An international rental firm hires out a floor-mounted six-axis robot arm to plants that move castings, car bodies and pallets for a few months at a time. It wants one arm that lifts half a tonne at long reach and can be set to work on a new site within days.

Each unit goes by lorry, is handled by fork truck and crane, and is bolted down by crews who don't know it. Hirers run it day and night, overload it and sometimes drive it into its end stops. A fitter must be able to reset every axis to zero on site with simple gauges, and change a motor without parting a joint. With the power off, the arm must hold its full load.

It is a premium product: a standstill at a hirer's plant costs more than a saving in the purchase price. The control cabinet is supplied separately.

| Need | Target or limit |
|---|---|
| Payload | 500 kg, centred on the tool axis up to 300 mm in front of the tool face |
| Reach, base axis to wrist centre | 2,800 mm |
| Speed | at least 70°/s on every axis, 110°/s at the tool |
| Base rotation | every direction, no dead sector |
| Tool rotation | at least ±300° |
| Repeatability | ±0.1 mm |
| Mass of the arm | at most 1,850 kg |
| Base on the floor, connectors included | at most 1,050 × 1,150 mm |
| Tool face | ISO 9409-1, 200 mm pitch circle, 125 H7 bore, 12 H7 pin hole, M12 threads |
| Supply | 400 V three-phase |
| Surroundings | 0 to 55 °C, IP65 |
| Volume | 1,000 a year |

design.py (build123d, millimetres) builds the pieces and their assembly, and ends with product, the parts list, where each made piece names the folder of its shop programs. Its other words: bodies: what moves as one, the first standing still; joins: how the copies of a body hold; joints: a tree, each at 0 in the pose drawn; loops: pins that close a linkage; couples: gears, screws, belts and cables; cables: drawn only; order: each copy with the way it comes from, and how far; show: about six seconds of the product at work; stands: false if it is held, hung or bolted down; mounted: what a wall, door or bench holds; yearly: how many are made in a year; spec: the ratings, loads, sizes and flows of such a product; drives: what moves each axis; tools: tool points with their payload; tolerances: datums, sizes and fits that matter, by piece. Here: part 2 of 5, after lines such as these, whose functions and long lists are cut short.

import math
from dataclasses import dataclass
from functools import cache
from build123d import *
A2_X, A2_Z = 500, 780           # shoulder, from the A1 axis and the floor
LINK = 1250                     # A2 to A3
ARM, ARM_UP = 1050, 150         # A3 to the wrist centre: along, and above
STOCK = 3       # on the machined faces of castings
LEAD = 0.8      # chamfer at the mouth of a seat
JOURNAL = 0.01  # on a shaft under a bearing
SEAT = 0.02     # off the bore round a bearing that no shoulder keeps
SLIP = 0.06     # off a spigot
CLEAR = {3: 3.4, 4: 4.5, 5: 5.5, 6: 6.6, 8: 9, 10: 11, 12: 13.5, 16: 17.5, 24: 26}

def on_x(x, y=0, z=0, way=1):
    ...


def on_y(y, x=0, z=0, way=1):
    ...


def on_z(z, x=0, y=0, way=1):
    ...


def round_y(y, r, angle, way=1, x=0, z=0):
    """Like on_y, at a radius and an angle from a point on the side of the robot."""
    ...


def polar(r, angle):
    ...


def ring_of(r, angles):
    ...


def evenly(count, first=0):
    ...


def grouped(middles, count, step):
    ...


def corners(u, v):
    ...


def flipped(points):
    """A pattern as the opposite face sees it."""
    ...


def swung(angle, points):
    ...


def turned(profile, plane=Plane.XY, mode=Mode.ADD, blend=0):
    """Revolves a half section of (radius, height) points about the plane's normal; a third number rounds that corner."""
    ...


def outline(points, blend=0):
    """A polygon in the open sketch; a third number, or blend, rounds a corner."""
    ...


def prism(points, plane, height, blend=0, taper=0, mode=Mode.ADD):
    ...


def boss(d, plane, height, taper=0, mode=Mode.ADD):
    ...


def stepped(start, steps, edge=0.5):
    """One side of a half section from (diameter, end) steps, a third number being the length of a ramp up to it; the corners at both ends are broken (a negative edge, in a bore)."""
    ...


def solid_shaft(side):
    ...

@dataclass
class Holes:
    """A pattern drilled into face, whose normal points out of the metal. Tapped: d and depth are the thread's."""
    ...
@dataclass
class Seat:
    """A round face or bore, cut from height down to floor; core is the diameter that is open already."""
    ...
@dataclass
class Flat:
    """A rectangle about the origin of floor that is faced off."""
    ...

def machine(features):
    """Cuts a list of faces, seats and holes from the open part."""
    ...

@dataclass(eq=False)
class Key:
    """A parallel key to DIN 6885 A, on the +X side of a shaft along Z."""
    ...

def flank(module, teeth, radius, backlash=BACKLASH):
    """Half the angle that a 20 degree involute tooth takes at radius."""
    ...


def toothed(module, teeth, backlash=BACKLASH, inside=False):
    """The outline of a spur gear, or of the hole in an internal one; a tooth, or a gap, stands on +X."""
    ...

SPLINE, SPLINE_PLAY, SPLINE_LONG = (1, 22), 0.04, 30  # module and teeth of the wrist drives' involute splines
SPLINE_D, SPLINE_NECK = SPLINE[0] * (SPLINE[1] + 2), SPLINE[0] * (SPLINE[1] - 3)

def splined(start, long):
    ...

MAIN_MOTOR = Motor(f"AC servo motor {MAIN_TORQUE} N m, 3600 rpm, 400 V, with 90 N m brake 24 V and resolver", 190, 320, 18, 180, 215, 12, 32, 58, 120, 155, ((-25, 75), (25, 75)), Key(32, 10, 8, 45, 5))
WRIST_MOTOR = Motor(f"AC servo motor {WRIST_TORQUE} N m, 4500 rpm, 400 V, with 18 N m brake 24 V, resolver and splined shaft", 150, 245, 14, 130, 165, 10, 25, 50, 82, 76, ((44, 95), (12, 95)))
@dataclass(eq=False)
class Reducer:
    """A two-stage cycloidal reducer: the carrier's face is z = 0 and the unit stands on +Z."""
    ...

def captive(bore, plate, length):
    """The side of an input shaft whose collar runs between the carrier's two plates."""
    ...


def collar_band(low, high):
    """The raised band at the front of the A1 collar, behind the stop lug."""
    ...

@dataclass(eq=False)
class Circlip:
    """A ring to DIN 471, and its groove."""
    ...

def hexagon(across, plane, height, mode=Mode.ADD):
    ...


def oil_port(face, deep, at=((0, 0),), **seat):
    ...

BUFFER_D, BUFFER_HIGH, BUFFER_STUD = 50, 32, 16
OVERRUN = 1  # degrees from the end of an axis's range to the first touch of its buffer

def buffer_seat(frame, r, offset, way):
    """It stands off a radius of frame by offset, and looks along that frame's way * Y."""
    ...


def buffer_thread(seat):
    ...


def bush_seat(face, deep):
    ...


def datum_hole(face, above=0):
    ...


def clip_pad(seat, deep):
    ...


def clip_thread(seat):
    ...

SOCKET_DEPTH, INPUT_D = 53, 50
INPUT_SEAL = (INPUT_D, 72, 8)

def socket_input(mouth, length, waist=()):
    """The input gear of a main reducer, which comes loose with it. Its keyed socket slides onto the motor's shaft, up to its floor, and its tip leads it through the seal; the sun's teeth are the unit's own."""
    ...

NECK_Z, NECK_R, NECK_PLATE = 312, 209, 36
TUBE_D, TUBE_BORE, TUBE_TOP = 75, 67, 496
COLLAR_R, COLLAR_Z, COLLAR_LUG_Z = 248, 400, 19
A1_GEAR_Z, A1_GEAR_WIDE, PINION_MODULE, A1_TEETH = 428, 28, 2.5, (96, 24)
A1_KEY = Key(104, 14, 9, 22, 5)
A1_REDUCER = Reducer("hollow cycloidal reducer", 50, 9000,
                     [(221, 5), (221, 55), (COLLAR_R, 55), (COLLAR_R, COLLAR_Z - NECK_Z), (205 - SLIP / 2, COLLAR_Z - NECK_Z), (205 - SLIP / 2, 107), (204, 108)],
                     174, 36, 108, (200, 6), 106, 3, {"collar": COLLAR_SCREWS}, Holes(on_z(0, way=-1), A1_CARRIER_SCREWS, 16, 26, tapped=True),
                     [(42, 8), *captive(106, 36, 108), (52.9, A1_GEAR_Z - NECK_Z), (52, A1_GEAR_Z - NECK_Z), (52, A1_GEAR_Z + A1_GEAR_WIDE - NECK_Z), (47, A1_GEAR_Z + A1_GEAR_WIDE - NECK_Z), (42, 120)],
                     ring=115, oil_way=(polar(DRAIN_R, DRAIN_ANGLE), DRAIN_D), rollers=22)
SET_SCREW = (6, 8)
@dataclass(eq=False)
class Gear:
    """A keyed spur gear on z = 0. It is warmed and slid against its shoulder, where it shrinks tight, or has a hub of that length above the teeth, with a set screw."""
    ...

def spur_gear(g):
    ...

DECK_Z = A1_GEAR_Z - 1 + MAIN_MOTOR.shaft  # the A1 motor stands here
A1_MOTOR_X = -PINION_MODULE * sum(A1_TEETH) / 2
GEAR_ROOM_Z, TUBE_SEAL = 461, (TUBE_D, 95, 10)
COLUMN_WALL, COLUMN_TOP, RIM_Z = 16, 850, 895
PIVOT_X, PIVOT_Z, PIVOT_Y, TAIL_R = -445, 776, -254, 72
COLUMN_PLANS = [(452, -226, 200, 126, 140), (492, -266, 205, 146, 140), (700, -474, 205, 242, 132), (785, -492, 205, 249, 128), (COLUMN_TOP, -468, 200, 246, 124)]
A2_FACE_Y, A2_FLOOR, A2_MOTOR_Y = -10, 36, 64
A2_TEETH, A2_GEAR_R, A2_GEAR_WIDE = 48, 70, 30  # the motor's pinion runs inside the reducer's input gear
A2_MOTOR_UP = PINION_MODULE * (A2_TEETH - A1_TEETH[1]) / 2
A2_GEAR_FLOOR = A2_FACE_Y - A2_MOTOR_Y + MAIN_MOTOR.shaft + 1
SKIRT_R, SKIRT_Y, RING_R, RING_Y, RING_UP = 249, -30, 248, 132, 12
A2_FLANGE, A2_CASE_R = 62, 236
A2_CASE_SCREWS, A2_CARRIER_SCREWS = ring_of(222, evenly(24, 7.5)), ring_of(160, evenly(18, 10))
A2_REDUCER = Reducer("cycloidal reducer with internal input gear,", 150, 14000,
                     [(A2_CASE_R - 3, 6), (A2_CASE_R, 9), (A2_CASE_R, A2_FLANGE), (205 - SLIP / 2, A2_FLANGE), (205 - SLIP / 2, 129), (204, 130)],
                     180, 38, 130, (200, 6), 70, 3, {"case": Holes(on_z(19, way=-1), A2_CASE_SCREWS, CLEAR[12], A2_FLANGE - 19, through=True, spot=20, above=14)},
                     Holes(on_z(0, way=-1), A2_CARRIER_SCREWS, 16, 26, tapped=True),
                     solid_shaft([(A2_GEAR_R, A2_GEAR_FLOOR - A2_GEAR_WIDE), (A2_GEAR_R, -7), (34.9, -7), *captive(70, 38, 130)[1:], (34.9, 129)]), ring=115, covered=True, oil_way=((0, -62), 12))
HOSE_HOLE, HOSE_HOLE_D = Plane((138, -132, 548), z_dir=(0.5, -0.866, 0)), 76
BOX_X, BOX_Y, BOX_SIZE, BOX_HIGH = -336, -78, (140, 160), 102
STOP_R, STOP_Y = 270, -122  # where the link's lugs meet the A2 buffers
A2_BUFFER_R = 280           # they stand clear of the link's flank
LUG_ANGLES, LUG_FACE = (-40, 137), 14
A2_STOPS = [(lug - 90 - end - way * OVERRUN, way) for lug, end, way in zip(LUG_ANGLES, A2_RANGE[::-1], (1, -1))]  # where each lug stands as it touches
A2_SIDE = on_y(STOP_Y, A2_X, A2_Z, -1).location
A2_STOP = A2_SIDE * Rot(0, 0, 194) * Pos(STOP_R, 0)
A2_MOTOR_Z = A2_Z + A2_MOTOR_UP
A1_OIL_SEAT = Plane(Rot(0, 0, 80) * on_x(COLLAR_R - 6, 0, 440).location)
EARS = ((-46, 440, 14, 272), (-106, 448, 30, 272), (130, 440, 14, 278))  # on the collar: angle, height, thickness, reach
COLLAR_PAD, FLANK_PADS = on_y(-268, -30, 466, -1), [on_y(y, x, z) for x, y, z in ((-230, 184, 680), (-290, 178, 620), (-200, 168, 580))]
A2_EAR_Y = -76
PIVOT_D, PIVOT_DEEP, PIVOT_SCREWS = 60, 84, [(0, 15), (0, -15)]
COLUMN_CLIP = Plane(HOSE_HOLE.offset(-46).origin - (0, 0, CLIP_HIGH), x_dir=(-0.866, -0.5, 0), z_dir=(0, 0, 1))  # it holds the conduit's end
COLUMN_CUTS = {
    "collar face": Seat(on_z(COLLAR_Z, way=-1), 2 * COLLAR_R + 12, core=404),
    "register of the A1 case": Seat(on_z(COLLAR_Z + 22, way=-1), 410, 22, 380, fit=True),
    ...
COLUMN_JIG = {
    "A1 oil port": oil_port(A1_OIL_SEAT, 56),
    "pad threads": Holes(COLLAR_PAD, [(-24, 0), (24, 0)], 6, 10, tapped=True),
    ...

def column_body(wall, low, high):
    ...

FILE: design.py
@cache
def column_casting():
    axis, ring, motor = (on_y(0, A2_X, A2_Z + up) for up in (0, RING_UP, A2_MOTOR_UP))
    with BuildPart() as room:
        column_body(COLUMN_WALL, DECK_Z - 2, COLUMN_TOP - COLUMN_WALL)
        prism([(120, -DECK_Z - 20), (240, -DECK_Z - 28), (400, -572), (420, -985), (310, -918), (205, -832), (120, -832)], on_y(A2_FACE_Y + 10), 108, 12)
        prism([(262, -488, 12), (378, -490, 12), (382, -520, 8), (490, -545, 6), (490, -600), (262, -600)], on_y(A2_FACE_Y + 4), 56)
        boss(2 * RING_R - 21, ring.offset(-20), 240, mode=Mode.SUBTRACT)
        turned([(0, -40), (A2_CASE_R + 18, -40), (A2_CASE_R + 18, 14), (0, 14)], axis, Mode.SUBTRACT)
        prism([(-264, -128, 36), (128, -128, 80), (128, 128, 80), (-264, 128, 36)], on_z(COLUMN_TOP - 30), 90)
        prism([(x + A1_MOTOR_X, y) for x, y in corners(104, 104)], on_z(DECK_Z - 2), 420, 30)
        prism(corners(92, 92), on_z(DECK_Z - 5, A1_MOTOR_X), 5 + STOCK, 12, mode=Mode.SUBTRACT)
        boss(2 * TAIL_R - 36, on_y(PIVOT_Y - 10, PIVOT_X, PIVOT_Z), PIVOT_DEEP + 46, mode=Mode.SUBTRACT)
    with BuildPart() as column:
        turned([(0, COLLAR_Z - STOCK), (COLLAR_R, COLLAR_Z - STOCK), (COLLAR_R - 1, 458, 18), (196, 486, 30), (0, 486)])
        column_body(0, COLUMN_PLANS[0][0], COLUMN_TOP)
        turned([(0, PIVOT_Y - STOCK), (TAIL_R, PIVOT_Y - STOCK), (TAIL_R + 2, 0), (TAIL_R, 204, 12), (0, 204)], on_y(0, PIVOT_X, PIVOT_Z))
        prism([(-412, -152), (152, -152), (152, 152), (-412, 152)], on_z(COLUMN_TOP - 30), RIM_Z - COLUMN_TOP + 22, 70)
        prism([(-420, -166, 30), (160, -160, 100), (160, 160, 100), (-420, 166, 30)], on_z(RIM_Z - 14), 14 + STOCK)
        chin = []  # it carries the shoulder's round housing
        for y, nose in ((SKIRT_Y + 6, (530, -534, 60)), (50, (530, -540, 60)), (RING_Y - 8, (520, -590, 60))):
            with BuildSketch(on_y(y)) as side:
                outline([(100, -466), (240, -466 - (y > 60) * 16, 60), nose, (520, -1024), (440, -1018, 60), (300, -932, 80), (200, -848, 80), (100, -848)])
            chin.append(side.sketch)
        loft(chin, ruled=True)
        turned([(0, SKIRT_Y), (SKIRT_R, SKIRT_Y, 4), (SKIRT_R - 3, 20), (RING_R - RING_UP - 4, 46), (0, 46)], axis)
        turned([(0, 4), (RING_R - 8, 4), (RING_R - 6, 36), (RING_R - 2, 44), (RING_R - 10, RING_Y, 8), (0, RING_Y)], ring)
        for first, last, start in ((-6, 48, 38), (56, 74, 4), (80, 118, -8), (-52, -28, -12)):  # raised pads round the housing
            with BuildSketch(Plane(ring.location * Rot(0, 0, -first) * Rot(90, 0, 0))) as pad:
                outline([(200, start), (RING_R + 6, start + 6, 4), (RING_R + 6, 56), (RING_R - 3, RING_Y - 3, 5), (200, RING_Y - 3)])
            revolve(pad.sketch, Axis(ring.origin, -ring.z_dir), last - first)
        prism([(200, -464), (388, -470, 10), (398, -532, 10), (200, -540)], on_y(-34), 104, taper=2)  # lifting lug under the shoulder
        for angle, z, high, reach in EARS:
            prism([(225, -45), (reach, -14, 8), (reach, 14, 8), (225, 45)], Plane(Rot(0, 0, angle) * Pos(0, 0, z)), high)
        prism(corners(37, 16), COLLAR_PAD.offset(-60), 60, 5)
        for pad in FLANK_PADS:
            hexagon(40, pad.offset(-32), 32)
        collar_band(COLLAR_Z - STOCK, 450)
        boss(16, Plane(Rot(0, 0, -106) * on_x(266, 0, 464).location), 30, 3)  # peg
        seats = [p for angle, way in A2_STOPS for p in swung(angle, [(r, -way * (LUG_FACE + BUFFER_HIGH)) for r in (A2_BUFFER_R - 26, A2_BUFFER_R + 26)[::way]])]
        prism([*seats[:2], *swung(194, [(STOP_R + 70, 22), (STOP_R + 70, -22)]), *seats[2:]], Plane(A2_SIDE * Pos(0, 0, -26)), 52)  # seat of the A2 buffers
        prism([(236, SKIRT_Y), (254, SKIRT_Y), (254, A2_EAR_Y), (284, A2_EAR_Y, 4), (284, SKIRT_Y + 10, 4), (236, SKIRT_Y + 10)],
              Plane(Pos(A2_X, 0, A2_Z) * Rot(0, -LUG_ANGLES[1], 0) * Pos(0, 0, -13)), 26)  # ear of the A2 zeroing bush
        prism([(26, -22), (80, -22), (80, 22), (26, 22)], Plane(A2_STOP * Pos(0, 0, -80)), 60, 6)
        add(room.part, mode=Mode.SUBTRACT)
        clip_pad(COLUMN_CLIP, COLUMN_CLIP.origin.Z - DECK_Z + 6)
        turned([(0, 390), (202, 390), (202, COLLAR_Z + 22 - STOCK), (192, COLLAR_Z + 22 - STOCK), (190, GEAR_ROOM_Z, 4), (0, GEAR_ROOM_Z)], mode=Mode.SUBTRACT)
        for x, d in ((0, TUBE_D + 5), (A1_MOTOR_X, 76)):
            boss(d, on_z(GEAR_ROOM_Z - 5, x), 40, mode=Mode.SUBTRACT)
        floor = A2_FACE_Y + A2_FLOOR + 2
        boss(2 * A2_CASE_R + 7, on_y(A2_FACE_Y - STOCK, A2_X, A2_Z, -1), 40, mode=Mode.SUBTRACT)
        with BuildPart(mode=Mode.PRIVATE) as well:  # round the A2 motor's boss
            turned([(0, floor), (RING_R - 32, floor, 12), (RING_R - 28, RING_Y + 5), (0, RING_Y + 5)], ring)
            turned([(0, 0), (123, 0), (121, A2_MOTOR_Y + STOCK), (0, A2_MOTOR_Y + STOCK)], motor, Mode.SUBTRACT)
            turned([(0, 14), (84, 14, 6), (85, A2_MOTOR_Y + 10), (0, A2_MOTOR_Y + 10)], motor)
            boss(2 * A2_GEAR_R + 8, axis.offset(A2_FACE_Y - 10), A2_GEAR_WIDE - A2_GEAR_FLOOR + 14)
        add(well.part, mode=Mode.SUBTRACT)
        boss(30, A1_OIL_SEAT, 12, mode=Mode.SUBTRACT)
        boss(PIVOT_D - 6, on_y(PIVOT_Y - 10, PIVOT_X, PIVOT_Z), PIVOT_DEEP + 10 - STOCK, mode=Mode.SUBTRACT)
        boss(HOSE_HOLE_D, HOSE_HOLE.offset(-60), 140, mode=Mode.SUBTRACT)
        boss(56, on_x(A2_X - 290, 76, A2_MOTOR_Z), 100, mode=Mode.SUBTRACT)  # way of the A2 motor's leads
        prism(corners(40, 54), on_z(COLUMN_TOP - 30, BOX_X, BOX_Y), 90, 15, mode=Mode.SUBTRACT)  # under the box
        prism([(-396, -134), (-140, -134), (-140, 134), (-396, 134)], on_z(COLUMN_TOP - 30), 55, 54, mode=Mode.SUBTRACT)
    return column.part


def make_rotating_column():
    with BuildPart() as column:
        add(column_casting())
        machine(COLUMN_CUTS | COLUMN_JIG)
    return column.part


# ================================================================ link arm and A3
HUB_Y, HUB_R, HUB_RIM_Y, DISH_Y = A2_FACE_Y - A2_FLANGE, 238, -184, -160
A3_FACE_Y, A3_FLANGE, HEAD_R = -165, 78, 206
HEAD_Y, POCKET_Y = A3_FACE_Y - A3_FLANGE, -314
LINK_WALL = 16
A3_CASE_SCREWS, A3_CARRIER_SCREWS = ring_of(190, evenly(32, 5.625)), ring_of(97, grouped(evenly(3, 60), 6, 16))
A3_MOTOR_Y = 64
A3_MOUTH = A3_FACE_Y - A3_MOTOR_Y + MAIN_MOTOR.shaft - SOCKET_DEPTH  # of the input gear's socket
A3_SET_SCREW = Holes(on_y(INPUT_D / 2, 0, A3_MOUTH + SOCKET_DEPTH / 2), [(0, 0)], SET_SCREW[0], SET_SCREW[1] + 2, tapped=True, through=True)  # it keeps the input gear on the motor's shaft
A3_REDUCER = Reducer("cycloidal reducer", 250, 9000,
                     [(176, 4), (178, 6), (178, 45), (201, 45), (203, 47), (203, A3_FLANGE), (170 - SLIP / 2, A3_FLANGE), (170 - SLIP / 2, 129), (169, 130)],
                     148, 38, 130, (160, 6), INPUT_D + 0.2, 3, {"case": Holes(on_z(45, way=-1), A3_CASE_SCREWS, CLEAR[12], A3_FLANGE - 45, through=True)},
                     Holes(on_z(0, way=-1), A3_CARRIER_SCREWS, 16, 26, tapped=True),
                     socket_input(A3_MOUTH, 130, [(INPUT_D / 2, -160), (18, -150), (18, -50), (INPUT_D / 2, -36)]), ring=83.5)
HUB_FLOOR_Y, HEAD_FLOOR_Y = A2_FACE_Y - A2_REDUCER.length - 4, A3_FACE_Y - A3_REDUCER.length - 2
# Height above A2, half width at the outer face, its gain at the inner one, swell of the sides, y of the outer face's front and rear edge, its crown, y of the inner face
LINK_ROWS = [(0, 210, 27, 1, -224, -318, 3, -76), (80, 203, 19, 3, -292, -352, 7, -77), (150, 189, 9, 7, -345, -364, 10, -86), (220, 171, 3, 11, -371, -372, 12, -106), (300, 153, 0, 14, -386, -386, 13, -132),
             (400, 138, 0, 16, -402, -402, 14, -156), (550, 127, 0, 17, -420, -420, 14, -186), (700, 123, 0, 17, -429, -429, 14, -218), (850, 127, 0, 17, -428, -428, 14, -246),
             (1000, 146, 0, 15, -412, -412, 12, -257), (1100, 171, 0, 12, -395, -395, 8, -251), (1180, 191, 0, 9, -382, -382, 5, -247), (LINK, 199, 0, 7, -373, -373, 3, -247)]
LINK_ROOM = [(20, 110, 0, 0, -240, -270, 2, -176), (110, 160, 0, 4, -294, -326, 7, -170), (220, 152, 0, 11, -354, -355, 12, -164)]  # then one wall inside the skin
CRANK_X, CRANK_Z, CRANK_R = -230, 32, 73
ROD_Y, FORK_GAP, CRANK_FACE_Y = -300, 60, -352
FORK_PLAY = 0.5  # all of it lies on the outer side: the inner cheek backs the rod's bearing, through a spacer, as the pin is pressed in
CRANK_PIN_D, CRANK_PIN_SCREWS = 50, ring_of(39, evenly(4, 45))
PAD_Y = -460
LINK_PADS = [(x, z) for x in (-43, 29) for z in (847, 751, 680, 462)] + [(-7, 600)]
LINK_RECESSES = [(1000, -408, -1), (300, -392, 1)]  # height, floor, the way that its long end points, up or down
RECESS = [(-40, -48), (40, -48), (66, 0), (36, 116), (-36, 116), (-66, 0)]
HUB_BRACKET_TURN = 22
HUB_BRACKET = Plane(on_y(DISH_Y - 24, 26, -22, -1).location * Rot(0, 0, HUB_BRACKET_TURN))
# At one end of A3 a buffer under the forearm's block meets the link's lower lug; at the other the block's back meets a buffer on the link.
A3_RANGE = (-100, 165)  # the forearm is square to the link at 90
A3_STOP_R, A3_STOP_Y, A3_LUG_Y, A3_LUG, A3_LUG_FACE, A3_BLOCK_BACK = 240, -203, -180, -58, 22, 50
A3_STOPS = (A3_LUG + A3_RANGE[1] + OVERRUN - 90, A3_BLOCK_BACK - A3_RANGE[0] + OVERRUN + 90)  # the lug on the forearm, and the block on the link, as they touch
A3_BUFFERS = [buffer_seat(on_y(A3_STOP_Y, 0, z, -1).location * Rot(0, 0, angle), A3_STOP_R, offset, -1) for z, angle, offset in zip((0, LINK), A3_STOPS, (A3_LUG_FACE + BUFFER_HIGH, BUFFER_HIGH))]
A3_ZERO_R = 234
LINK_CLIPS = [Plane((-46, POCKET_Y - 10, 1132), x_dir=(0.92, 0, 0.39), z_dir=(0, -1, 0)), Plane((0, POCKET_Y - 33, 1336), x_dir=(0.2, -0.05, -1), z_dir=(-0.25, -1, 0))]

LINK_CUTS = {
    "A2 face": Seat(on_y(HUB_Y), 2 * HUB_R + 20, core=404),
    "register of the A2 case": Seat(on_y(HUB_FLOOR_Y), 410, HUB_Y - HUB_FLOOR_Y, 390, fit=True),
    "A2 threads": Holes(on_y(HUB_Y), A2_CASE_SCREWS, 12, 26, tapped=True),
    "A3 face": Seat(on_y(HEAD_Y, 0, LINK), 2 * HEAD_R + 16, 8, core=334),
    "register of the A3 case": Seat(on_y(HEAD_FLOOR_Y, 0, LINK), 340, HEAD_Y - HEAD_FLOOR_Y, 320, fit=True),
    "A3 threads": Holes(on_y(HEAD_Y, 0, LINK), A3_CASE_SCREWS, 12, 26, tapped=True),
    "seat of the crank pin's flange": Seat(on_y(CRANK_FACE_Y, CRANK_X, CRANK_Z, -1), 102, 6, 44),
    "crank pin bore": Seat(on_y(ROD_Y + 66, CRANK_X, CRANK_Z, -1), CRANK_PIN_D + 0.05, ROD_Y + 66 - CRANK_FACE_Y, 44, fit=True),
    "crank pin threads": Holes(on_y(CRANK_FACE_Y, CRANK_X, CRANK_Z, -1), CRANK_PIN_SCREWS, 8, 13, tapped=True),
    "pads": Flat(on_y(PAD_Y, -7, 655, -1), 150, 470),
    "pad threads": Holes(on_y(PAD_Y, way=-1), LINK_PADS, 10, 16, tapped=True),
    **{f"threads in recess {k + 1}": Holes(on_y(y, 0, z, -1), [(-16, 0), (16, 0)], 6, 8, tapped=True) for k, (z, y, _) in enumerate(LINK_RECESSES)},
    "bracket face": Seat(HUB_BRACKET, 100),
    "bracket threads": Holes(HUB_BRACKET, [(-22, 0), (22, 0)], 8, 14, tapped=True),
}
LINK_JIG = {
    "A2 oil ports": oil_port(on_y(DISH_Y, way=-1), HUB_FLOOR_Y - DISH_Y, [(0, -150), (145, -45)]),  # drain and filler
    "A3 oil ports": oil_port(on_y(POCKET_Y, 0, LINK, -1), HEAD_FLOOR_Y - POCKET_Y, [(70, -100), (0, 125)]),
    "buffer thread": buffer_thread(A3_BUFFERS[1]),
    "A2 datum": datum_hole(round_y(STOP_Y + 26, STOP_R, LUG_ANGLES[1])),
    "A3 datum": datum_hole(round_y(A3_LUG_Y, A3_ZERO_R, A3_LUG, 1, 0, LINK)),
    **{f"clip thread {k + 1}": clip_thread(seat) for k, seat in enumerate(LINK_CLIPS)},
}


def smooth(rows, count):
    """Rows at even steps, on curves that pass through the given ones and never overshoot them."""
    steps = [math.hypot(b[0] - a[0], b[1] - a[1]) for a, b in zip(rows, rows[1:])]
    rates = [[(v - u) / h for u, v in zip(a, b)] for a, b, h in zip(rows, rows[1:], steps)]
    slopes = [rates[0], *([2 * p * q / (p + q) if p * q > 0 else 0 for p, q in zip(a, b)] for a, b in zip(rates, rates[1:])), rates[-1]]
    out = []
    for i in range(count):
        s, k = i * sum(steps) / (count - 1), 0
        while k < len(steps) - 1 and s > steps[k]:
            s, k = s - steps[k], k + 1
        t, h = s / steps[k], steps[k]
        out.append([(1 + 2 * t) * (1 - t) ** 2 * a + t * (1 - t) ** 2 * h * p + t * t * (3 - 2 * t) * b + t * t * (t - 1) * h * q
                    for a, b, p, q in zip(rows[k], rows[k + 1], slopes[k], slopes[k + 1])])
    return out


def link_section(z, half, flare, swell, front, rear, crown, inner, drop=0):
    """Four crowned sides with blended corners: crisp along the outer face, soft along the inner one."""
    soft = 6 + 1.6 * swell
    points = [Vector(-half, rear), Vector(half, front), Vector(half + flare, inner), Vector(-half - flare, inner)]
    lifted = lambda p: Vector(p.X, p.Y, z - drop * (p.Y - HUB_RIM_Y) / (inner - HUB_RIM_Y))
    bulges = [Vector(0, -crown), Vector(swell, 0), Vector(0, crown / 4), Vector(-swell, 0)]
    blends, sides = [10, 10, soft, soft], []
    for k in range(4):
        a, b = points[k], points[(k + 1) % 4]
        pole, long = (a + b) / 2 + bulges[k] * 2, (b - a).length
        blossom = lambda s, t: a * ((1 - s) * (1 - t)) + pole * (s + t - 2 * s * t) + b * (s * t)
        s, t = blends[k] / long, 1 - blends[(k + 1) % 4] / long
        sides.append([blossom(s, s), blossom(s, t), blossom(t, t)])
    return Wire([Edge.make_bezier(*map(lifted, poles)) for k in range(4) for poles in (sides[k], (sides[k][2], points[(k + 1) % 4], sides[(k + 1) % 4][0]))])


@cache
def link_skin():
    hub, head = LINK_ROWS[0], LINK_ROWS[-1]
    below = [(*polar(hub[1], a)[::-1], polar(hub[2], a)[0], 1, HUB_RIM_Y - front, HUB_RIM_Y - rear, 1, hub[7], -polar(hub[2], a)[1])
             for a, front, rear in ((-83, 0, 0), (-70, 0, 0), (-58, 0, 0), (-45, 0, 0), (-30, 2, 4), (-15, 14, 40))]
    above = [(LINK + polar(head[1] + 4, a)[1], polar(head[1] + a / 20, a)[0], 0, 7 - a / 14, head[4] + a / 6, head[5] + a / 6, 3 - a / 42, head[7]) for a in (15, 30, 45, 58, 70, 83)]
    return Solid.make_loft([link_section(*row) for row in smooth(below + [(*row, 0) for row in LINK_ROWS + above], 46)])


@cache
def link_room():
    rows = LINK_ROOM + [(z, half - LINK_WALL, 0, swell, front + LINK_WALL, rear + LINK_WALL, crown, inner - LINK_WALL) for z, half, _, swell, front, rear, crown, inner in LINK_ROWS[4:10]]
    return Solid.make_loft([link_section(*row) for row in smooth(rows + [(1056, 138, 0, 12, -386, -386, 10, -276)], 16)])


def cored(*rows):
    """A pocket through rounded rectangles: height, x from and to, y from and to."""
    plans = []
    for z, x0, x1, y0, y1 in rows:
        with BuildSketch(on_z(z)) as plan:
            outline([(x0, y0), (x1, y0), (x1, y1), (x0, y1)], 10)
        plans.append(plan.sketch)
    loft(plans, ruled=True)


@cache
def link_pockets():  # they take the heavy places out of hub and head
    with BuildPart() as pockets:
        cored((126, -176, 176, -200, -116), (220, -150, 150, -200, -126), (310, -120, 120, -200, -160))
        boss(442, on_y(DISH_Y), 100, mode=Mode.SUBTRACT)
        cored((-6, -188, -146, -236, -170), (60, -188, -118, -244, -172), (140, -176, -100, -244, -174))
        cored((44, 164, 190, -226, -176), (140, 120, 176, -260, -174))
        for s in (1, -1):
            cored(*((z, s * x0, s * x1, y, -290) for z, x0, x1, y in ((1020, 66, 128, -378), (1092, 100, 152, -372), (1122, 136, 160, -366))))
        boss(30, on_x(-120, -318, 148, -1), 68)
    return pockets.part


@cache
def link_casting():
    head, crank = on_y(0, 0, LINK), on_y(0, CRANK_X, CRANK_Z)
    with BuildPart() as lobe:
        with BuildSketch(on_y(ROD_Y + 60, way=-1)):
            with Locations((CRANK_X, CRANK_Z)):
                Circle(CRANK_R)
            outline([(CRANK_X + polar(CRANK_R, 150)[0], CRANK_Z + polar(CRANK_R, 150)[1]), (CRANK_X, CRANK_Z), (CRANK_X + polar(CRANK_R, -40)[0], CRANK_Z + polar(CRANK_R, -40)[1]), (-110, 62, 90), (-76, 260), (-150, 260), (-190, 186, 150)])
        extrude(amount=126)
        fillet(faces().sort_by(Axis.Y)[0].edges(), 9)
    with BuildPart() as link:
        add(link_skin())
        add(lobe.part)
        turned([(0, HUB_Y + STOCK), (HUB_R + 6, HUB_Y + STOCK), (HUB_R + 5, HUB_Y - 22, 6), (HUB_R - 18, HUB_Y - 40), (0, HUB_Y - 40)], on_y(0))
        turned([(0, HEAD_Y + STOCK), (HEAD_R + 3, HEAD_Y + STOCK), (HEAD_R + 4, HEAD_Y - 22), (HEAD_R - 16, HEAD_Y - 40), (0, HEAD_Y - 40)], head)
        for angle, way, tail in zip(LUG_ANGLES, (1, -1), (120, 40)):  # stop lugs
            with BuildSketch(Plane(on_y(STOP_Y + 26, way=-1).location * Rot(0, 0, angle))):
                outline([(x, way * y, *r) for x, y, *r in ((200, -LUG_FACE), (STOP_R + 18, -LUG_FACE, 8), (STOP_R + 14, 16, 10), (196, tail))])
            extrude(amount=56, taper=8)
        prism([(190, -16), (264, -14, 6), (262, 12, 6), (180, 86)], Plane(on_y(HEAD_Y - 8, 0, LINK, -1).location * Rot(0, 0, 60)), 40, taper=5)  # upper lug
        for angle, lug in ((A3_LUG, [(218, A3_LUG_FACE), (266, A3_LUG_FACE), (260, -24), (218, -34)]), (A3_STOPS[1], [(214, BUFFER_HIGH), (266, BUFFER_HIGH), (260, 78), (214, 88)])):  # A3 stop lugs
            prism(swung(angle, lug), on_y(A3_LUG_Y, 0, LINK, -1), 90, 3)
        for x, z in LINK_PADS:
            prism([(x + u, z + v) for u, v in ((0, -30), (19, -15), (19, 15), (0, 30), (-19, 15), (-19, -15))], on_y(-400, way=-1), -400 - PAD_Y + STOCK, 4)
        with BuildPart(mode=Mode.PRIVATE) as room:
            add(link_room())
            for z, y, way in LINK_RECESSES:  # the wall steps in behind them
                prism([(1.2 * u, z + way * 1.14 * v) for u, v in RECESS], on_y(y + 16, way=-1), 60, 14, mode=Mode.SUBTRACT)
        add(room.part, mode=Mode.SUBTRACT)
        add(link_pockets(), mode=Mode.SUBTRACT)
        for z, y, way in LINK_RECESSES:
            prism([(u, z + way * v) for u, v in RECESS], on_y(y, way=-1), 50, 12, mode=Mode.SUBTRACT)
        # the dish of the hub, and the arch that opens into the link
        with BuildSketch(on_y(DISH_Y, way=-1)):
            with BuildLine():
                rim = CenterArc((0, 0), 184, 195, 150)
                Spline(rim @ 1, (160, 20), (100, 68), (16, 86), (-66, 62), (-104, 10), (-132, -30), rim @ 0)
            make_face()
        extrude(amount=240, mode=Mode.SUBTRACT)
        boss(90, HUB_BRACKET.offset(-26), 26 + STOCK, 2)
        prism([(-340, -90), (-116, -90), (-164, 10, 60), (-164, 100, 58), (-246, 114, 40), (-340, 200)], on_y(ROD_Y + (FORK_GAP - FORK_PLAY) / 2, way=-1), FORK_GAP, mode=Mode.SUBTRACT)  # the crank's fork
        turned([(0, -200), (22, -200), (22, CRANK_FACE_Y - STOCK), (54, CRANK_FACE_Y - STOCK), (63, -368), (63, -380), (0, -380)], crank, Mode.SUBTRACT)
        # the pocket of the head, which also opens into the link
        with BuildSketch(on_y(POCKET_Y, 0, LINK, -1)):
            with BuildLine():
                rim = CenterArc((0, 0), 172, -20, 220)
                Spline(rim @ 1, (-108, -128), (0, -164), (108, -128), rim @ 0)
            make_face()
        extrude(amount=120, mode=Mode.SUBTRACT)
        with BuildSketch(Plane(head.location * Rot(0, 0, 22) * Rot(90, 0, 0))) as flare:
            outline([(100, -340), (166, -340), (184, -366), (184, -400), (100, -400)])
        revolve(flare.sketch, Axis(head.origin, -head.z_dir), 224, mode=Mode.SUBTRACT)
        prism(corners(62, 31), on_z(1030, 0, POCKET_Y - 37), 90, 24, mode=Mode.SUBTRACT)
        for seat, deep in zip(LINK_CLIPS, (12, 42)):
            clip_pad(seat, deep)
        for axis, d, floor, face in ((on_y(0), 410, HUB_FLOOR_Y, HUB_Y), (head, 340, HEAD_FLOOR_Y, HEAD_Y)):
            turned([(0, floor - 1), (d / 2 - 12, floor - 1), (d / 2 - 10, floor + STOCK), (d / 2 - STOCK, floor + STOCK), (d / 2 - STOCK, face + 10), (0, face + 10)], axis, Mode.SUBTRACT)
    return link.part


def make_link_arm():
    with BuildPart() as link:
        add(link_casting())
        machine(LINK_CUTS | LINK_JIG)
    return link.part


# ================================================================ forearm and the A4 gear case (the case is drawn about the wrist centre)
ARM_REAR, ARM_WALL, ARM_BACK = -270, 13, 30
CASE_REAR, CASE_FRONT, CASE_R, BEARING_PLATE = -500, -382, 157, 20
ARM_NOSE = ARM + CASE_REAR - BEARING_PLATE
ARM_ROUNDS = [(220, ARM_REAR - STOCK), (186, -140), (161, -10), (149, 130), (150, 280), (151, 400), (143, ARM_NOSE - 50)]  # radius, x
ARM_SAG = 9  # the tube lies under the A4 axis
ARM_BLOCK = [(0, 153, 200), (157, 134, 14), (157, -30, 40), (86, -178, 14), (-86, -178, 14), (-157, -30, 40), (-157, 134, 14)]
WRIST_MODULE, WRIST_TEETH, WRIST_GEAR_WIDE = 2, ((76, 22), (76, 22), (65, 33)), 18  # wheel and pinion of A4, A5 and A6
SHAFT_CIRCLE = WRIST_MODULE * sum(WRIST_TEETH[0]) / 2
SHAFT_ANGLES = (34, 146, 270)  # the drives of A4, A5 and A6
SHAFTS = ring_of(SHAFT_CIRCLE, SHAFT_ANGLES)
CASE_SCREWS = ring_of(133, grouped((71, 109), 3, 9.5) + grouped((213, -33), 9, 9.5))
PLATE_D, PLATE_SCREWS = 290, ring_of(135, (52, 128, 257, 283))
CLOCK_PIN, CLOCK_PINS = (10, 40), [polar(135, 160)]  # it lines up the three drives in forearm, bearing plate and gear case
CLOCK_DEEP = (CLOCK_PIN[1] - BEARING_PLATE) / 2 + 2
CASE_RIM = CASE_REAR - BEARING_PLATE + 0.2
ROOM_D = 248
A3_PLATE_Y, A3_PLATE_D, A3_OPENING, A3_WALL = 46, 264, 222, 29
A3_PLATE_SCREWS = ring_of(123, grouped(evenly(4), 3, 22))
ARM_PADS, ARM_PAD_Z = (-82, 318), ARM_UP + 169
LEDGE_Z, LEDGE_SCREWS = 188, [(338, -196), (378, -196)]
SIDE_PAD = on_y(-154, 358, ARM_UP + 46, -1)
# The carrier screws are made up to 110 kN each on a hard ring, which spreads that over the aluminium: friction of 0.15 then carries 28.8 kN m, against a peak of 22.5.
THRUST_RING = (144, 219, 8)
A3_ZERO_ARM = -43
ARM_CLIPS = [Plane((300, 0, -12), x_dir=(1, 0, 0), z_dir=(0, 0, -1)), Plane((-100, 166, ARM_UP), x_dir=(0, 0, 1), z_dir=(0, 1, 0))]

FOREARM_CUTS = {
    "A3 face": Seat(on_y(A3_FACE_Y, way=-1), 384, core=INPUT_D + 6),
    "register of the A3 carrier": Seat(on_y(A3_FACE_Y + 7, way=-1), A3_REDUCER.spigot[0], 7, INPUT_D + 6, fit=True),
    "seat of the A3 seal": Seat(on_y(A3_FACE_Y + 16, way=-1), INPUT_SEAL[1], 9, INPUT_D + 6, fit=True),
    "side pad threads": Holes(SIDE_PAD, [(-28, 0), (28, 0)], 6, 9, tapped=True),
    "motor plate face": Seat(on_y(A3_PLATE_Y), A3_PLATE_D + 4, core=A3_OPENING - 6),
    "motor plate register": Seat(on_y(A3_PLATE_Y - 8), A3_OPENING + 4, 8, A3_OPENING - 6, fit=True),
    "motor plate threads": Holes(on_y(A3_PLATE_Y), A3_PLATE_SCREWS, 8, 16, tapped=True),
    "seat of the thrust ring": Seat(on_y(A3_FACE_Y + A3_WALL), THRUST_RING[1] + 1, STOCK, INPUT_D + 6),
    "A3 carrier holes": Holes(on_y(A3_FACE_Y + A3_WALL), A3_CARRIER_SCREWS, CLEAR[16], A3_WALL, through=True, far=True),
    "rear face": Flat(on_x(ARM_REAR, 0, ARM_UP - 12, -1), 340, 360),
    **{f"A{k + 4} motor register": Seat(on_x(ARM_REAR + 5, y, ARM_UP + z, -1), WRIST_MOTOR.spigot, 5, 56, fit=True) for k, (y, z) in enumerate(SHAFTS)},
    "motor threads": Holes(on_x(ARM_REAR, 0, ARM_UP, -1), [(y + u, v - z) for y, z in SHAFTS for u, v in WRIST_MOTOR.holes], 10, 19, tapped=True),
    "nose": Seat(on_x(ARM_NOSE, 0, ARM_UP), 2 * CASE_R + 8, core=ROOM_D - 8),
    "nose register": Seat(on_x(ARM_NOSE - 6, 0, ARM_UP), ROOM_D, 6, ROOM_D - 8, fit=True),
    "nose threads": Holes(on_x(ARM_NOSE, 0, ARM_UP), CASE_SCREWS, 10, 26, tapped=True),
    "dowel hole": Holes(on_x(ARM_NOSE, 0, ARM_UP), CLOCK_PINS, CLOCK_PIN[0], CLOCK_DEEP, reamed=True),
    **{f"top pad {k + 1}": Flat(on_z(ARM_PAD_Z, x), 64, 150) for k, x in enumerate(ARM_PADS)},
    "top pad threads": Holes(on_z(ARM_PAD_Z), [(x, y) for x in ARM_PADS for y in (-45, 0, 45)], 10, 15, tapped=True),
    "ledge threads": Holes(on_z(LEDGE_Z), LEDGE_SCREWS, 8, 22, tapped=True, through=True),
}
FOREARM_JIG = {
    "buffer thread": buffer_thread(A3_BUFFERS[0]),
    "A3 bush": bush_seat(round_y(A3_FACE_Y + 2, A3_ZERO_R, A3_ZERO_ARM, -1), 24),
    **{f"clip thread {k + 1}": clip_thread(seat) for k, seat in enumerate(ARM_CLIPS)},
}


def arm_body(wall, nose):
    """A round tube that swells to the rear, where the flats of the motor block cut into it."""
    rounds = [(r - wall, max(x, ARM_REAR + ARM_BACK) if wall else x) for r, x in ARM_ROUNDS]
    with BuildPart(mode=Mode.PRIVATE) as body:
        with BuildSketch(Plane((0, 0, ARM_UP - ARM_SAG), (0, 1, 0), (0, 0, -1))):
            with BuildLine():
                Spline(*rounds)
                Polyline(rounds[-1], (0, rounds[-1][1]), (0, rounds[0][1]), rounds[0])
            make_face()
        revolve(axis=Axis((0, 0, ARM_UP - ARM_SAG), (1, 0, 0)))
        turned(solid_shaft(nose), on_x(0, 0, ARM_UP))
        block = [(y - math.copysign(wall, y) * bool(y), z - math.copysign(wall, z) * (z != -30), max(r - wall, 6)) for y, z, r in ARM_BLOCK]
        with BuildSketch(on_x(ARM_REAR - 10, 0, ARM_UP)):
            outline(block)
        keep = extrude(amount=600, mode=Mode.PRIVATE)
        with BuildPart(mode=Mode.PRIVATE) as bounds:
            add(keep)
            boss(400, on_x(ARM_REAR + 580, 0, ARM_UP), 300)
        add(bounds.part, mode=Mode.INTERSECT)
    return body.part


@cache
def forearm_casting():
    hub = on_y(0)
    with BuildPart() as room:
        add(arm_body(ARM_WALL, [(ROOM_D / 2 - 4, ARM_NOSE - 90), (ROOM_D / 2 - 4, ARM_NOSE + 10)]))
        turned([(0, -200), (190, -200), (190, A3_FACE_Y + A3_WALL + 2), (0, A3_FACE_Y + A3_WALL + 2)], hub, Mode.SUBTRACT)
        turned([(0, A3_PLATE_Y - 22), (148, A3_PLATE_Y - 22), (152, 200), (0, 200)], hub, Mode.SUBTRACT)
        turned([(0, A3_FACE_Y - 10), (INPUT_D / 2 + 3, A3_FACE_Y - 10), (INPUT_D / 2 + 3, A3_FACE_Y + A3_WALL + 2), (168, A3_FACE_Y + A3_WALL + 2, 8), (156, -50, 100), (128, A3_PLATE_Y - 28),
                (A3_OPENING / 2, A3_PLATE_Y - 22), (A3_OPENING / 2, A3_PLATE_Y + STOCK), (136, A3_PLATE_Y + STOCK), (139, 200), (0, 200)], hub)
        for y, z in SHAFTS:
            boss(56, on_x(ARM_REAR - 10, y, ARM_UP + z), 60)
    with BuildPart() as arm:
        add(arm_body(0, [(130, ARM_NOSE - 170), (CASE_R - 1, ARM_NOSE - 84, 90), (CASE_R, ARM_NOSE + STOCK)]))
        turned([(0, A3_FACE_Y - STOCK), (186, A3_FACE_Y - STOCK), (185, -136), (170, -44, 150), (130, A3_PLATE_Y + STOCK + 1), (0, A3_PLATE_Y + STOCK + 1)], hub)
        for x in ARM_PADS:
            prism(corners(24, 70), on_z(ARM_UP + 110, x), ARM_PAD_Z + STOCK - ARM_UP - 110, 10, taper=4)
        prism(corners(50, 20), SIDE_PAD.offset(-34), 34, 14)
        prism([(150, -125), (186, -228, 10), (290, -190, 30), (322, -216, 8), (400, -216, 12), (412, -125)], on_z(LEDGE_Z - 22), 22)  # ledge of the conduit clamp
        seat = swung(A3_STOPS[0], [(r, A3_LUG_FACE + BUFFER_HIGH) for r in (214, 266)])
        prism([*seat, (226, 170), *(polar(r, A3_BLOCK_BACK) for r in (266, 214))], on_y(-125, way=-1), 103)  # A3 stop block
        prism(swung(A3_ZERO_ARM, [(165, -18), (248, -13), (248, 13), (165, 18)]), on_y(A3_FACE_Y + 26, way=-1), 24, 6)  # ear of the A3 zeroing bush
        prism([(410, 135), (500, 135), (496, 180, 6)], Plane(Pos(0, 0, ARM_UP) * Rot(24, 0, 0) * on_y(9, way=-1).location), 18)  # fin
        add(room.part, mode=Mode.SUBTRACT)
        for seat in ARM_CLIPS:
            clip_pad(seat, 24)
    return arm.part


def make_forearm():
    with BuildPart() as arm:
        add(forearm_casting())
        machine(FOREARM_CUTS | FOREARM_JIG)
    return arm.part


def thrust_ring_outline():
    with BuildSketch(mode=Mode.PRIVATE) as plan:
        Circle(THRUST_RING[1] / 2)
        Circle(THRUST_RING[0] / 2, mode=Mode.SUBTRACT)
        with Locations(*A3_CARRIER_SCREWS):
            Circle(CLEAR[16] / 2, mode=Mode.SUBTRACT)
    return plan.sketch


def make_thrust_ring():
    with BuildPart() as ring:
        extrude(thrust_ring_outline(), THRUST_RING[2])
    return ring.part


A3_PLATE = A3_MOTOR_Y - A3_PLATE_Y
A3_PLATE_SECTION = stepped(-6, [(A3_OPENING + 4 - SLIP, 0), (A3_PLATE_D, A3_PLATE)], LEAD) + stepped(-6, [(90, A3_PLATE - 5), (MAIN_MOTOR.spigot, A3_PLATE)], -LEAD)[::-1]
A3_PLATE_HOLES = {"motor threads": Holes(on_z(A3_PLATE), MAIN_MOTOR.holes, 12, 15, tapped=True),
                  "screw holes": Holes(on_z(A3_PLATE - 9), A3_PLATE_SCREWS, CLEAR[8], A3_PLATE - 9, through=True, spot=15, above=9)}


def make_a3_motor_plate():
    with BuildPart() as plate:
        turned(A3_PLATE_SECTION)
        machine(A3_PLATE_HOLES)
    return plate.part


A4_FACE_X, A4_FLANGE = -290, (52, 92)
NECK_GROUPS = (30, 150, 270)
NECK_SCREWS = ring_of(96, grouped(NECK_GROUPS, 8, 12.5))
GEAR_PLANES = (-446, -467, -494)  # rear faces of the A4, A5 and A6 wheels
CASE_FLOOR = -425
SHAFT_BEARING = (25, 47, 12)      # 6005
SHAFT_SEAL = (SHAFT_BEARING[0], 40, 7)
SHAFT_JOURNAL = SHAFT_BEARING[0] + JOURNAL
HOLLOW_D, HOLLOW_BORE, CORE_D = 50, 30, 25
A4_KEY, A5_KEY, A6_KEY, HOLLOW_KEY = (Key(d, 8, 7, 16, 4) for d in (70, HOLLOW_D - 3, CORE_D, HOLLOW_D))
WRIST_GEARS = [Gear(WRIST_MODULE, teeth, WRIST_GEAR_WIDE, key) for (teeth, _), key in zip(WRIST_TEETH, (A4_KEY, A5_KEY, A6_KEY))]
A4_EAR_R, A4_ZERO = 131, 13  # the zeroing bush stands so far in front of the A4 face
A4_REDUCER = Reducer("hollow cycloidal reducer", 81, 3200,
                     [(117, 2), (120, 5), (120, A4_FLANGE[0]), (142, A4_FLANGE[0]), (144, A4_FLANGE[0] + 3), (148, A4_FLANGE[1]), (120 - SLIP / 2, A4_FLANGE[1]), (120 - SLIP / 2, 107), (119, 108)],
                     106, 30, 108, (110, -6), 72, 3, {"case": Holes(on_z(A4_FLANGE[0], way=-1), CASE_SCREWS, CLEAR[10], A4_FLANGE[1] - A4_FLANGE[0], through=True),
                                                      "bush": bush_seat(on_y(-A4_EAR_R, 0, -A4_ZERO, -1), 18)},
                     Holes(on_z(0, way=-1), NECK_SCREWS, 10, 20, tapped=True),
                     [(27, 8), *captive(72, 30, 108), (35.9, A4_FACE_X - GEAR_PLANES[0] - WRIST_GEAR_WIDE), (35, A4_FACE_X - GEAR_PLANES[0] - WRIST_GEAR_WIDE), (35, A4_FACE_X - GEAR_PLANES[0]), (27, A4_FACE_X - GEAR_PLANES[0])], ring=70)
CASE_OIL_TURNS = (SHAFT_ANGLES[0], SHAFT_ANGLES[2])  # filler and drain, where the case screws leave room

GEAR_CASE_CUTS = {
    "rear face": Seat(on_x(CASE_RIM, way=-1), 2 * CASE_R + 8, core=PLATE_D - 6),
    "recess of the bearing plate": Seat(on_x(CASE_REAR, way=-1), PLATE_D + 1, BEARING_PLATE, ROOM_D - 6),
    "gear room": Seat(on_x(CASE_FLOOR, way=-1), ROOM_D, CASE_FLOOR - CASE_REAR, 80, fit=True),
    "room of the A6 pinion": Seat(on_x(GEAR_PLANES[2] + WRIST_GEAR_WIDE + 2, *SHAFTS[2], -1), WRIST_MODULE * (WRIST_TEETH[2][1] + 4), GEAR_PLANES[2] + WRIST_GEAR_WIDE + 2 - CASE_REAR),
    **{f"bearing seat {k + 1}": Seat(on_x(CASE_FLOOR + 13, y, z, -1), SHAFT_BEARING[1], 13, fit=True) for k, (y, z) in enumerate(SHAFTS)},
    "plate threads": Holes(on_x(CASE_REAR, way=-1), flipped(PLATE_SCREWS), 6, 14, tapped=True),
    "dowel hole": Holes(on_x(CASE_REAR, way=-1), flipped(CLOCK_PINS), CLOCK_PIN[0], CLOCK_DEEP, reamed=True),
    "screw holes": Holes(on_x(CASE_REAR, way=-1), flipped(CASE_SCREWS), CLEAR[10], CASE_FRONT - CASE_REAR, through=True),
    "front face": Seat(on_x(CASE_FRONT), 2 * CASE_R + 8, core=234),
    "register of the A4 case": Seat(on_x(CASE_FRONT - 18), 240, 18, 80, fit=True),
    **{name: oil_port(Plane(Rot(turn, 0, 0) * on_y(CASE_R - 10, -460).location), 26, spot=26, above=10) for name, turn in zip(("filler", "drain"), CASE_OIL_TURNS)},
}


@cache
def gear_case_casting():
    with BuildPart() as case:
        turned([(ROOM_D / 2 - 2, CASE_REAR - STOCK), (PLATE_D / 2 - 3, CASE_REAR - STOCK), (PLATE_D / 2 - 2, CASE_RIM - STOCK), (CASE_R, CASE_RIM - STOCK), (CASE_R - 2.5, CASE_FRONT - 50, 300), (148, CASE_FRONT + STOCK), (118, CASE_FRONT + STOCK), (117, CASE_FRONT - 18 + STOCK),
                (41, CASE_FRONT - 18 + STOCK), (42, CASE_FLOOR - STOCK), (ROOM_D / 2 - 4, CASE_FLOOR - STOCK)], on_x(0))
    return case.part


def make_a4_gear_case():
    with BuildPart() as case:
        add(gear_case_casting())
        machine(GEAR_CASE_CUTS)
    return case.part


BEARING_PLATE_CUTS = {
    **{f"bearing seat {k + 1}": Seat(on_z(BEARING_PLATE + 4 - 13, y, z), SHAFT_BEARING[1], 13, fit=True) for k, (y, z) in enumerate([*SHAFTS, (0, 0)])},
    "shaft holes": Holes(on_z(BEARING_PLATE + 4), SHAFTS, 34, BEARING_PLATE + 8, through=True),
    "relief of the core shaft": Seat(on_z(BEARING_PLATE + 4 - 15), 34, 2),
    **{f"seal seat {k + 1}": Seat(on_z(SHAFT_SEAL[2], y, z, -1), SHAFT_SEAL[1], SHAFT_SEAL[2] + 4, 34, fit=True) for k, (y, z) in enumerate(SHAFTS)},
    "screw holes": Holes(on_z(BEARING_PLATE), CASE_SCREWS, CLEAR[10], BEARING_PLATE, through=True),
    "dowel hole": Holes(on_z(BEARING_PLATE), CLOCK_PINS, CLOCK_PIN[0], BEARING_PLATE, through=True, reamed=True),
    "sunk screw holes": Holes(on_z(7, way=-1), flipped(PLATE_SCREWS), CLEAR[6], BEARING_PLATE - 7, through=True, spot=11, above=7),
}
BEARING_PLATE_SECTION = solid_shaft(stepped(-4, [(ROOM_D - SLIP, 0), (PLATE_D, BEARING_PLATE), (ROOM_D - SLIP, BEARING_PLATE + 4)], LEAD))


def make_bearing_plate():
    with BuildPart() as plate:
        turned(BEARING_PLATE_SECTION)
        machine(BEARING_PLATE_CUTS)
    return plate.part


PINION_D, PINION_REAR = 30, CASE_REAR - BEARING_PLATE - 50
REAR_BEARING_X, FRONT_BEARING_X = CASE_REAR + 4 - 13, CASE_FLOOR + 1


def pinion_section(k, tip, end):
    """tip and end are its diameters at the teeth and at the splines."""
    steps = [(end, PINION_REAR + SPLINE_LONG), (SPLINE_NECK, PINION_REAR + SPLINE_LONG + 10), (SPLINE_D, PINION_REAR + SPLINE_LONG + 11), (SHAFT_JOURNAL, REAR_BEARING_X + SHAFT_BEARING[2], 3), (PINION_D, GEAR_PLANES[k]),
             (tip, GEAR_PLANES[k] + WRIST_GEAR_WIDE), (PINION_D, FRONT_BEARING_X), (SHAFT_JOURNAL, FRONT_BEARING_X + SHAFT_BEARING[2] - 1)]
    return solid_shaft(stepped(PINION_REAR, steps))


def pinion_shaft(k):
    with BuildPart() as shaft:
        turned(pinion_section(k, PINION_D, SPLINE_NECK))
        extrude(on_z(GEAR_PLANES[k]) * toothed(WRIST_MODULE, WRIST_TEETH[k][1]), WRIST_GEAR_WIDE, dir=(0, 0, 1))
        splined(PINION_REAR, SPLINE_LONG)
    return shaft.part


def make_a4_pinion_shaft():
    return pinion_shaft(0)


def make_a5_pinion_shaft():
    return pinion_shaft(1)


def make_a6_pinion_shaft():
    return pinion_shaft(2)


def make_a4_gear():
    return spur_gear(WRIST_GEARS[0])


def make_a5_gear():
    return spur_gear(WRIST_GEARS[1])


def make_a6_gear():
    return spur_gear(WRIST_GEARS[2])


# Each connecting shaft floats on the splines of motor and pinion, whose play takes up the error between them; it has 1 mm of end float.
LINE_D, LINE_BORE, LINE_SOCKET, LINE_TEETH, LINE_DEEP = 34, 18, 20.6, 26, 32
LINE_START = ARM_REAR + WRIST_MOTOR.shaft - LINE_DEEP + 0.5
LINE_LONG = ARM + PINION_REAR + LINE_DEEP - 0.5 - LINE_START
LINE_BORES = [(LINE_SOCKET, LINE_TEETH), (SPLINE_D + 2, LINE_DEEP), (LINE_BORE, LINE_LONG - LINE_DEEP), (SPLINE_D + 2, LINE_LONG - LINE_TEETH), (LINE_SOCKET, LINE_LONG)]
LINE_SECTION = stepped(0, [(LINE_D, LINE_LONG)]) + stepped(0, LINE_BORES, -LEAD)[::-1]


@cache
def make_connecting_shaft():
    with BuildPart() as shaft:
        turned(LINE_SECTION)
        for start in (0, LINE_LONG - LINE_TEETH):
            extrude(on_z(start) * toothed(*SPLINE, SPLINE_PLAY, inside=True), LINE_TEETH, dir=(0, 0, 1), mode=Mode.SUBTRACT)
    return shaft.part


# ================================================================ wrist (drawn about the wrist centre)
HEAD_HALF, WRIST_HEAD_R, HEAD_FRONT = 66, 80, 56
HEAD_CAP_X, NOSE_BEARING = 44, (12, 28, 8)
BEVEL_MODULE = 2.5
BIG_BEVEL, SMALL_BEVEL = (32, 14, 58), (20, 12, 46)  # teeth, face width, back of the hub from the apex
HUB_BEARING, TAIL_BEARING, NEEDLE = (65, 90, 13), (HOLLOW_D, 65, 7), (CORE_D, 32, 20)
BEVEL_KEY, A5_INPUT_KEY, TRANSFER_KEY = Key(16, 5, 5, 20, 3), Key(28, 8, 7, 18, 4), Key(20, 6, 6, 18, 3.5)
BIG_BEVEL_SHOULDER, BIG_BEVEL_BORE, BIG_BEVEL_TAIL = 42, 38, 12  # the driving one is keyed behind its teeth, which stand on a full rim
CROSS_X, CHEEK_Y, CHEEK_HALF, COVER_Y = 128, -128, 86, -170
SLEEVE_D, SLEEVE_END = 60, 46
A5_RING = (78, 98)
A5_CASE_SCREWS = ring_of(133, grouped((87, -87), 8, 10))
A5_CARRIER_SCREWS = ring_of(65, grouped((90, 270), 6, 17))  # 75 kN each: friction of 0.15 carries 8.7 kN m, against a peak of 8
A5_DOWELS = ring_of(64, (158, 202))
A5_CAP_SCREWS = ring_of(124, evenly(8, 22.5))
A5_REDUCER = Reducer("cycloidal reducer", 81, 3200,
                     [(117, 6), (118 - SLIP / 2, 7), (118 - SLIP / 2, A5_RING[1] - HEAD_HALF), (148, A5_RING[1] - HEAD_HALF), (148, 84, 8), (136, 94)],
                     100, 26, 94, (HUB_BEARING[1], HEAD_HALF - BIG_BEVEL[2]), 31, 2,
                     {"case": Holes(on_z(A5_RING[1] - HEAD_HALF, way=-1), A5_CASE_SCREWS, 10, 20, tapped=True), "cap": Holes(on_z(94), A5_CAP_SCREWS, 5, 10, tapped=True)},
                     Holes(on_z(80), A5_CARRIER_SCREWS, CLEAR[12], 80, through=True, spot=19, above=3),
                     solid_shaft([*stepped(36 - HEAD_HALF, [(A5_INPUT_KEY.shaft, BIG_BEVEL[2] - HEAD_HALF), (30.8, 0)])[:-2], *captive(31, 26, 94), (15.4, 93)]),
                     ring=50.5, covered=True, dowels=A5_DOWELS, oil_way=((0, 39), 6))
A6_FACE_X, A6_FLANGE, SWIVEL_FRONT = 264, (42, 68), 196
A6_CASE_SCREWS = ring_of(114, grouped((90, 270), 16, 9))
FLANGE_SCREWS = ring_of(76, [s * a for a in (7, 21, 48, 76, 90, 104, 133, 147, 161) for s in (1, -1)])
A6_REDUCER = Reducer("cycloidal reducer", 101, 2200,
                     [(104, 2), (105, 3), (105, A6_FLANGE[0]), (122, A6_FLANGE[0]), (124, A6_FLANGE[0] + 2), (124, A6_FLANGE[1]), (100 - SLIP / 2, A6_FLANGE[1]), (100 - SLIP / 2, 87), (99, 88)],
                     88, 27, 88, (100, -6), 23, 3, {"case": Holes(on_z(A6_FLANGE[0], way=-1), A6_CASE_SCREWS, CLEAR[8], A6_FLANGE[1] - A6_FLANGE[0], through=True)},
                     Holes(on_z(0, way=-1), FLANGE_SCREWS, 10, 17, tapped=True),
                     solid_shaft([*captive(23, 27, 88), *stepped(62, [(22.8, A6_FACE_X - CROSS_X - SMALL_BEVEL[2]), (BEVEL_KEY.shaft, A6_FACE_X - CROSS_X - 18)])[2:]]), ring=60)
BEVEL_KEY_H, BIG_KEY_H = 33, 48  # middle of the keys, from the apex
INPUT_KEYS = {A1_REDUCER: (A1_KEY, A1_GEAR_Z + A1_GEAR_WIDE / 2 - NECK_Z), A4_REDUCER: (A4_KEY, A4_FACE_X - GEAR_PLANES[0] - WRIST_GEAR_WIDE / 2),
              A5_REDUCER: (A5_INPUT_KEY, BIG_KEY_H - HEAD_HALF), A6_REDUCER: (BEVEL_KEY, A6_FACE_X - CROSS_X - BEVEL_KEY_H)}


@cache
def make_bevel_gear(size, hub, key, tail=0):  # a mitre gear whose apex is the origin
    teeth, face, back = size
    pitch, bore = BEVEL_MODULE * teeth / 2, (key.shaft - 0.03) / 2
    cone, near = pitch * math.sqrt(2), 1 - face / (pitch * math.sqrt(2))
    heel = lambda rise: (pitch + rise / math.sqrt(2), pitch - rise / math.sqrt(2))
    root, tip = heel(-1.25 * BEVEL_MODULE), heel(BEVEL_MODULE)
    hole = [(hub / 2 - 0.5, back), (hub / 2 - 0.5, back + tail), (bore, back + tail), (bore, BIG_BEVEL_SHOULDER), (BIG_BEVEL_BORE / 2, BIG_BEVEL_SHOULDER), (BIG_BEVEL_BORE / 2, root[1] * near)]
    with BuildPart() as gear:
        turned([(root[0] * near, root[1] * near), root, (hub / 2 + 3, root[1]), (hub / 2 + 3, back - 13), ((hub + JOURNAL) / 2, back - 13), ((hub + JOURNAL) / 2, back),
                *(hole if tail else [(bore, back), (bore, root[1] * near)])])
        rises = [BEVEL_MODULE * k for k in (-1.5, -0.6, 0, 0.5, 1)]
        side = [(*heel(rise), flank(BEVEL_MODULE, teeth * math.sqrt(2), cone + rise, 0.3) * math.sqrt(2)) for rise in rises]
        section = [Vector(r, way * r * math.tan(math.radians(a)), h) for way in (1, -1) for r, h, a in side[::way]]
        tooth = Solid.make_loft([Wire.make_polygon([p * k for p in section]) for k in (0.995, near + 0.005)], ruled=True)
        with PolarLocations(0, teeth):
            add(tooth)
        key.keyway(back - tail if tail else 0, back + tail)
    return gear.part


# The needle bearings lie clear of the shrunk hubs, which close the bore under them.
NEEDLES_X, TAIL_BEARING_X, HOLLOW_REAR = (GEAR_PLANES[1] + WRIST_GEAR_WIDE + 5, -92), A4_FACE_X + 1, GEAR_PLANES[1] - 2
TAIL_CLIP, CORE_CLIP = Circlip(HOLLOW_D, 2, 47, 2.15, 6.4, 5.1), Circlip(CORE_D, 1.2, 23.9, 1.3, 4.4, 3)
HOLLOW_BORES = [(NEEDLE[1] + 0.5, NEEDLES_X[0] - 1), (NEEDLE[1] - SEAT, NEEDLES_X[0] + NEEDLE[2], 1), (HOLLOW_BORE, NEEDLES_X[1]), (NEEDLE[1] - SEAT, NEEDLES_X[1] + NEEDLE[2]), (NEEDLE[1] + 0.5, -BIG_BEVEL_SHOULDER, 1)]
HOLLOW_STEPS = [(A5_KEY.shaft + JOURNAL, GEAR_PLANES[1] + WRIST_GEAR_WIDE), (HOLLOW_D - 0.1, TAIL_BEARING_X - TAIL_CLIP.slot), (TAIL_CLIP.groove, TAIL_BEARING_X), (HOLLOW_D + JOURNAL, -BIG_BEVEL_SHOULDER)]
HOLLOW_SECTION = stepped(HOLLOW_REAR, HOLLOW_STEPS, 1) + stepped(HOLLOW_REAR, HOLLOW_BORES, -0.5)[::-1]
HOLLOW_KEYS = [(A5_KEY, GEAR_PLANES[1] + WRIST_GEAR_WIDE / 2 - 0.5), (HOLLOW_KEY, -BIG_BEVEL[2])]


def make_a5_hollow_shaft():
    with BuildPart() as shaft:
        turned(HOLLOW_SECTION)
        for key, x in HOLLOW_KEYS:
            key.slot(x)
    return shaft.part


CORE_CLIP_X = GEAR_PLANES[2] + WRIST_GEAR_WIDE  # the wheel is shrunk on against this circlip
CORE_SECTION = solid_shaft(stepped(REAR_BEARING_X + 1, [(CORE_D, CORE_CLIP_X), (CORE_CLIP.groove, CORE_CLIP_X + CORE_CLIP.slot), (CORE_D, -SMALL_BEVEL[2]), (BEVEL_KEY.shaft, -18), (15, HEAD_CAP_X),
                                                        (NOSE_BEARING[0] + JOURNAL, HEAD_CAP_X + NOSE_BEARING[2])], 1))
CORE_SHIM = (CORE_D + 0.05, 35, GEAR_PLANES[2] - REAR_BEARING_X - SHAFT_BEARING[2])  # it hands the bevel's thrust from the wheel to the bearing
CORE_KEYS = [(A6_KEY, GEAR_PLANES[2] + WRIST_GEAR_WIDE / 2 - 0.5), (BEVEL_KEY, -BEVEL_KEY_H)]


def make_a6_core_shaft():
    with BuildPart() as shaft:
        turned(CORE_SECTION)
        for key, x in CORE_KEYS:
            key.slot(x)
    return shaft.part


NECK_FLANGE, NECK_SEAT = 26, (175, 216)  # the screws' heads bear between these diameters
NECK_SPIGOT, WAIST_R = 5, 65
A5_RANGE, A5_BUFFER, A5_BUFFER_X, A5_BUFFER_SUNK, A5_ZERO_X = (-120, 120), (25, 13.5), -150, 8, -162  # the swivel housing's cone meets these buffers
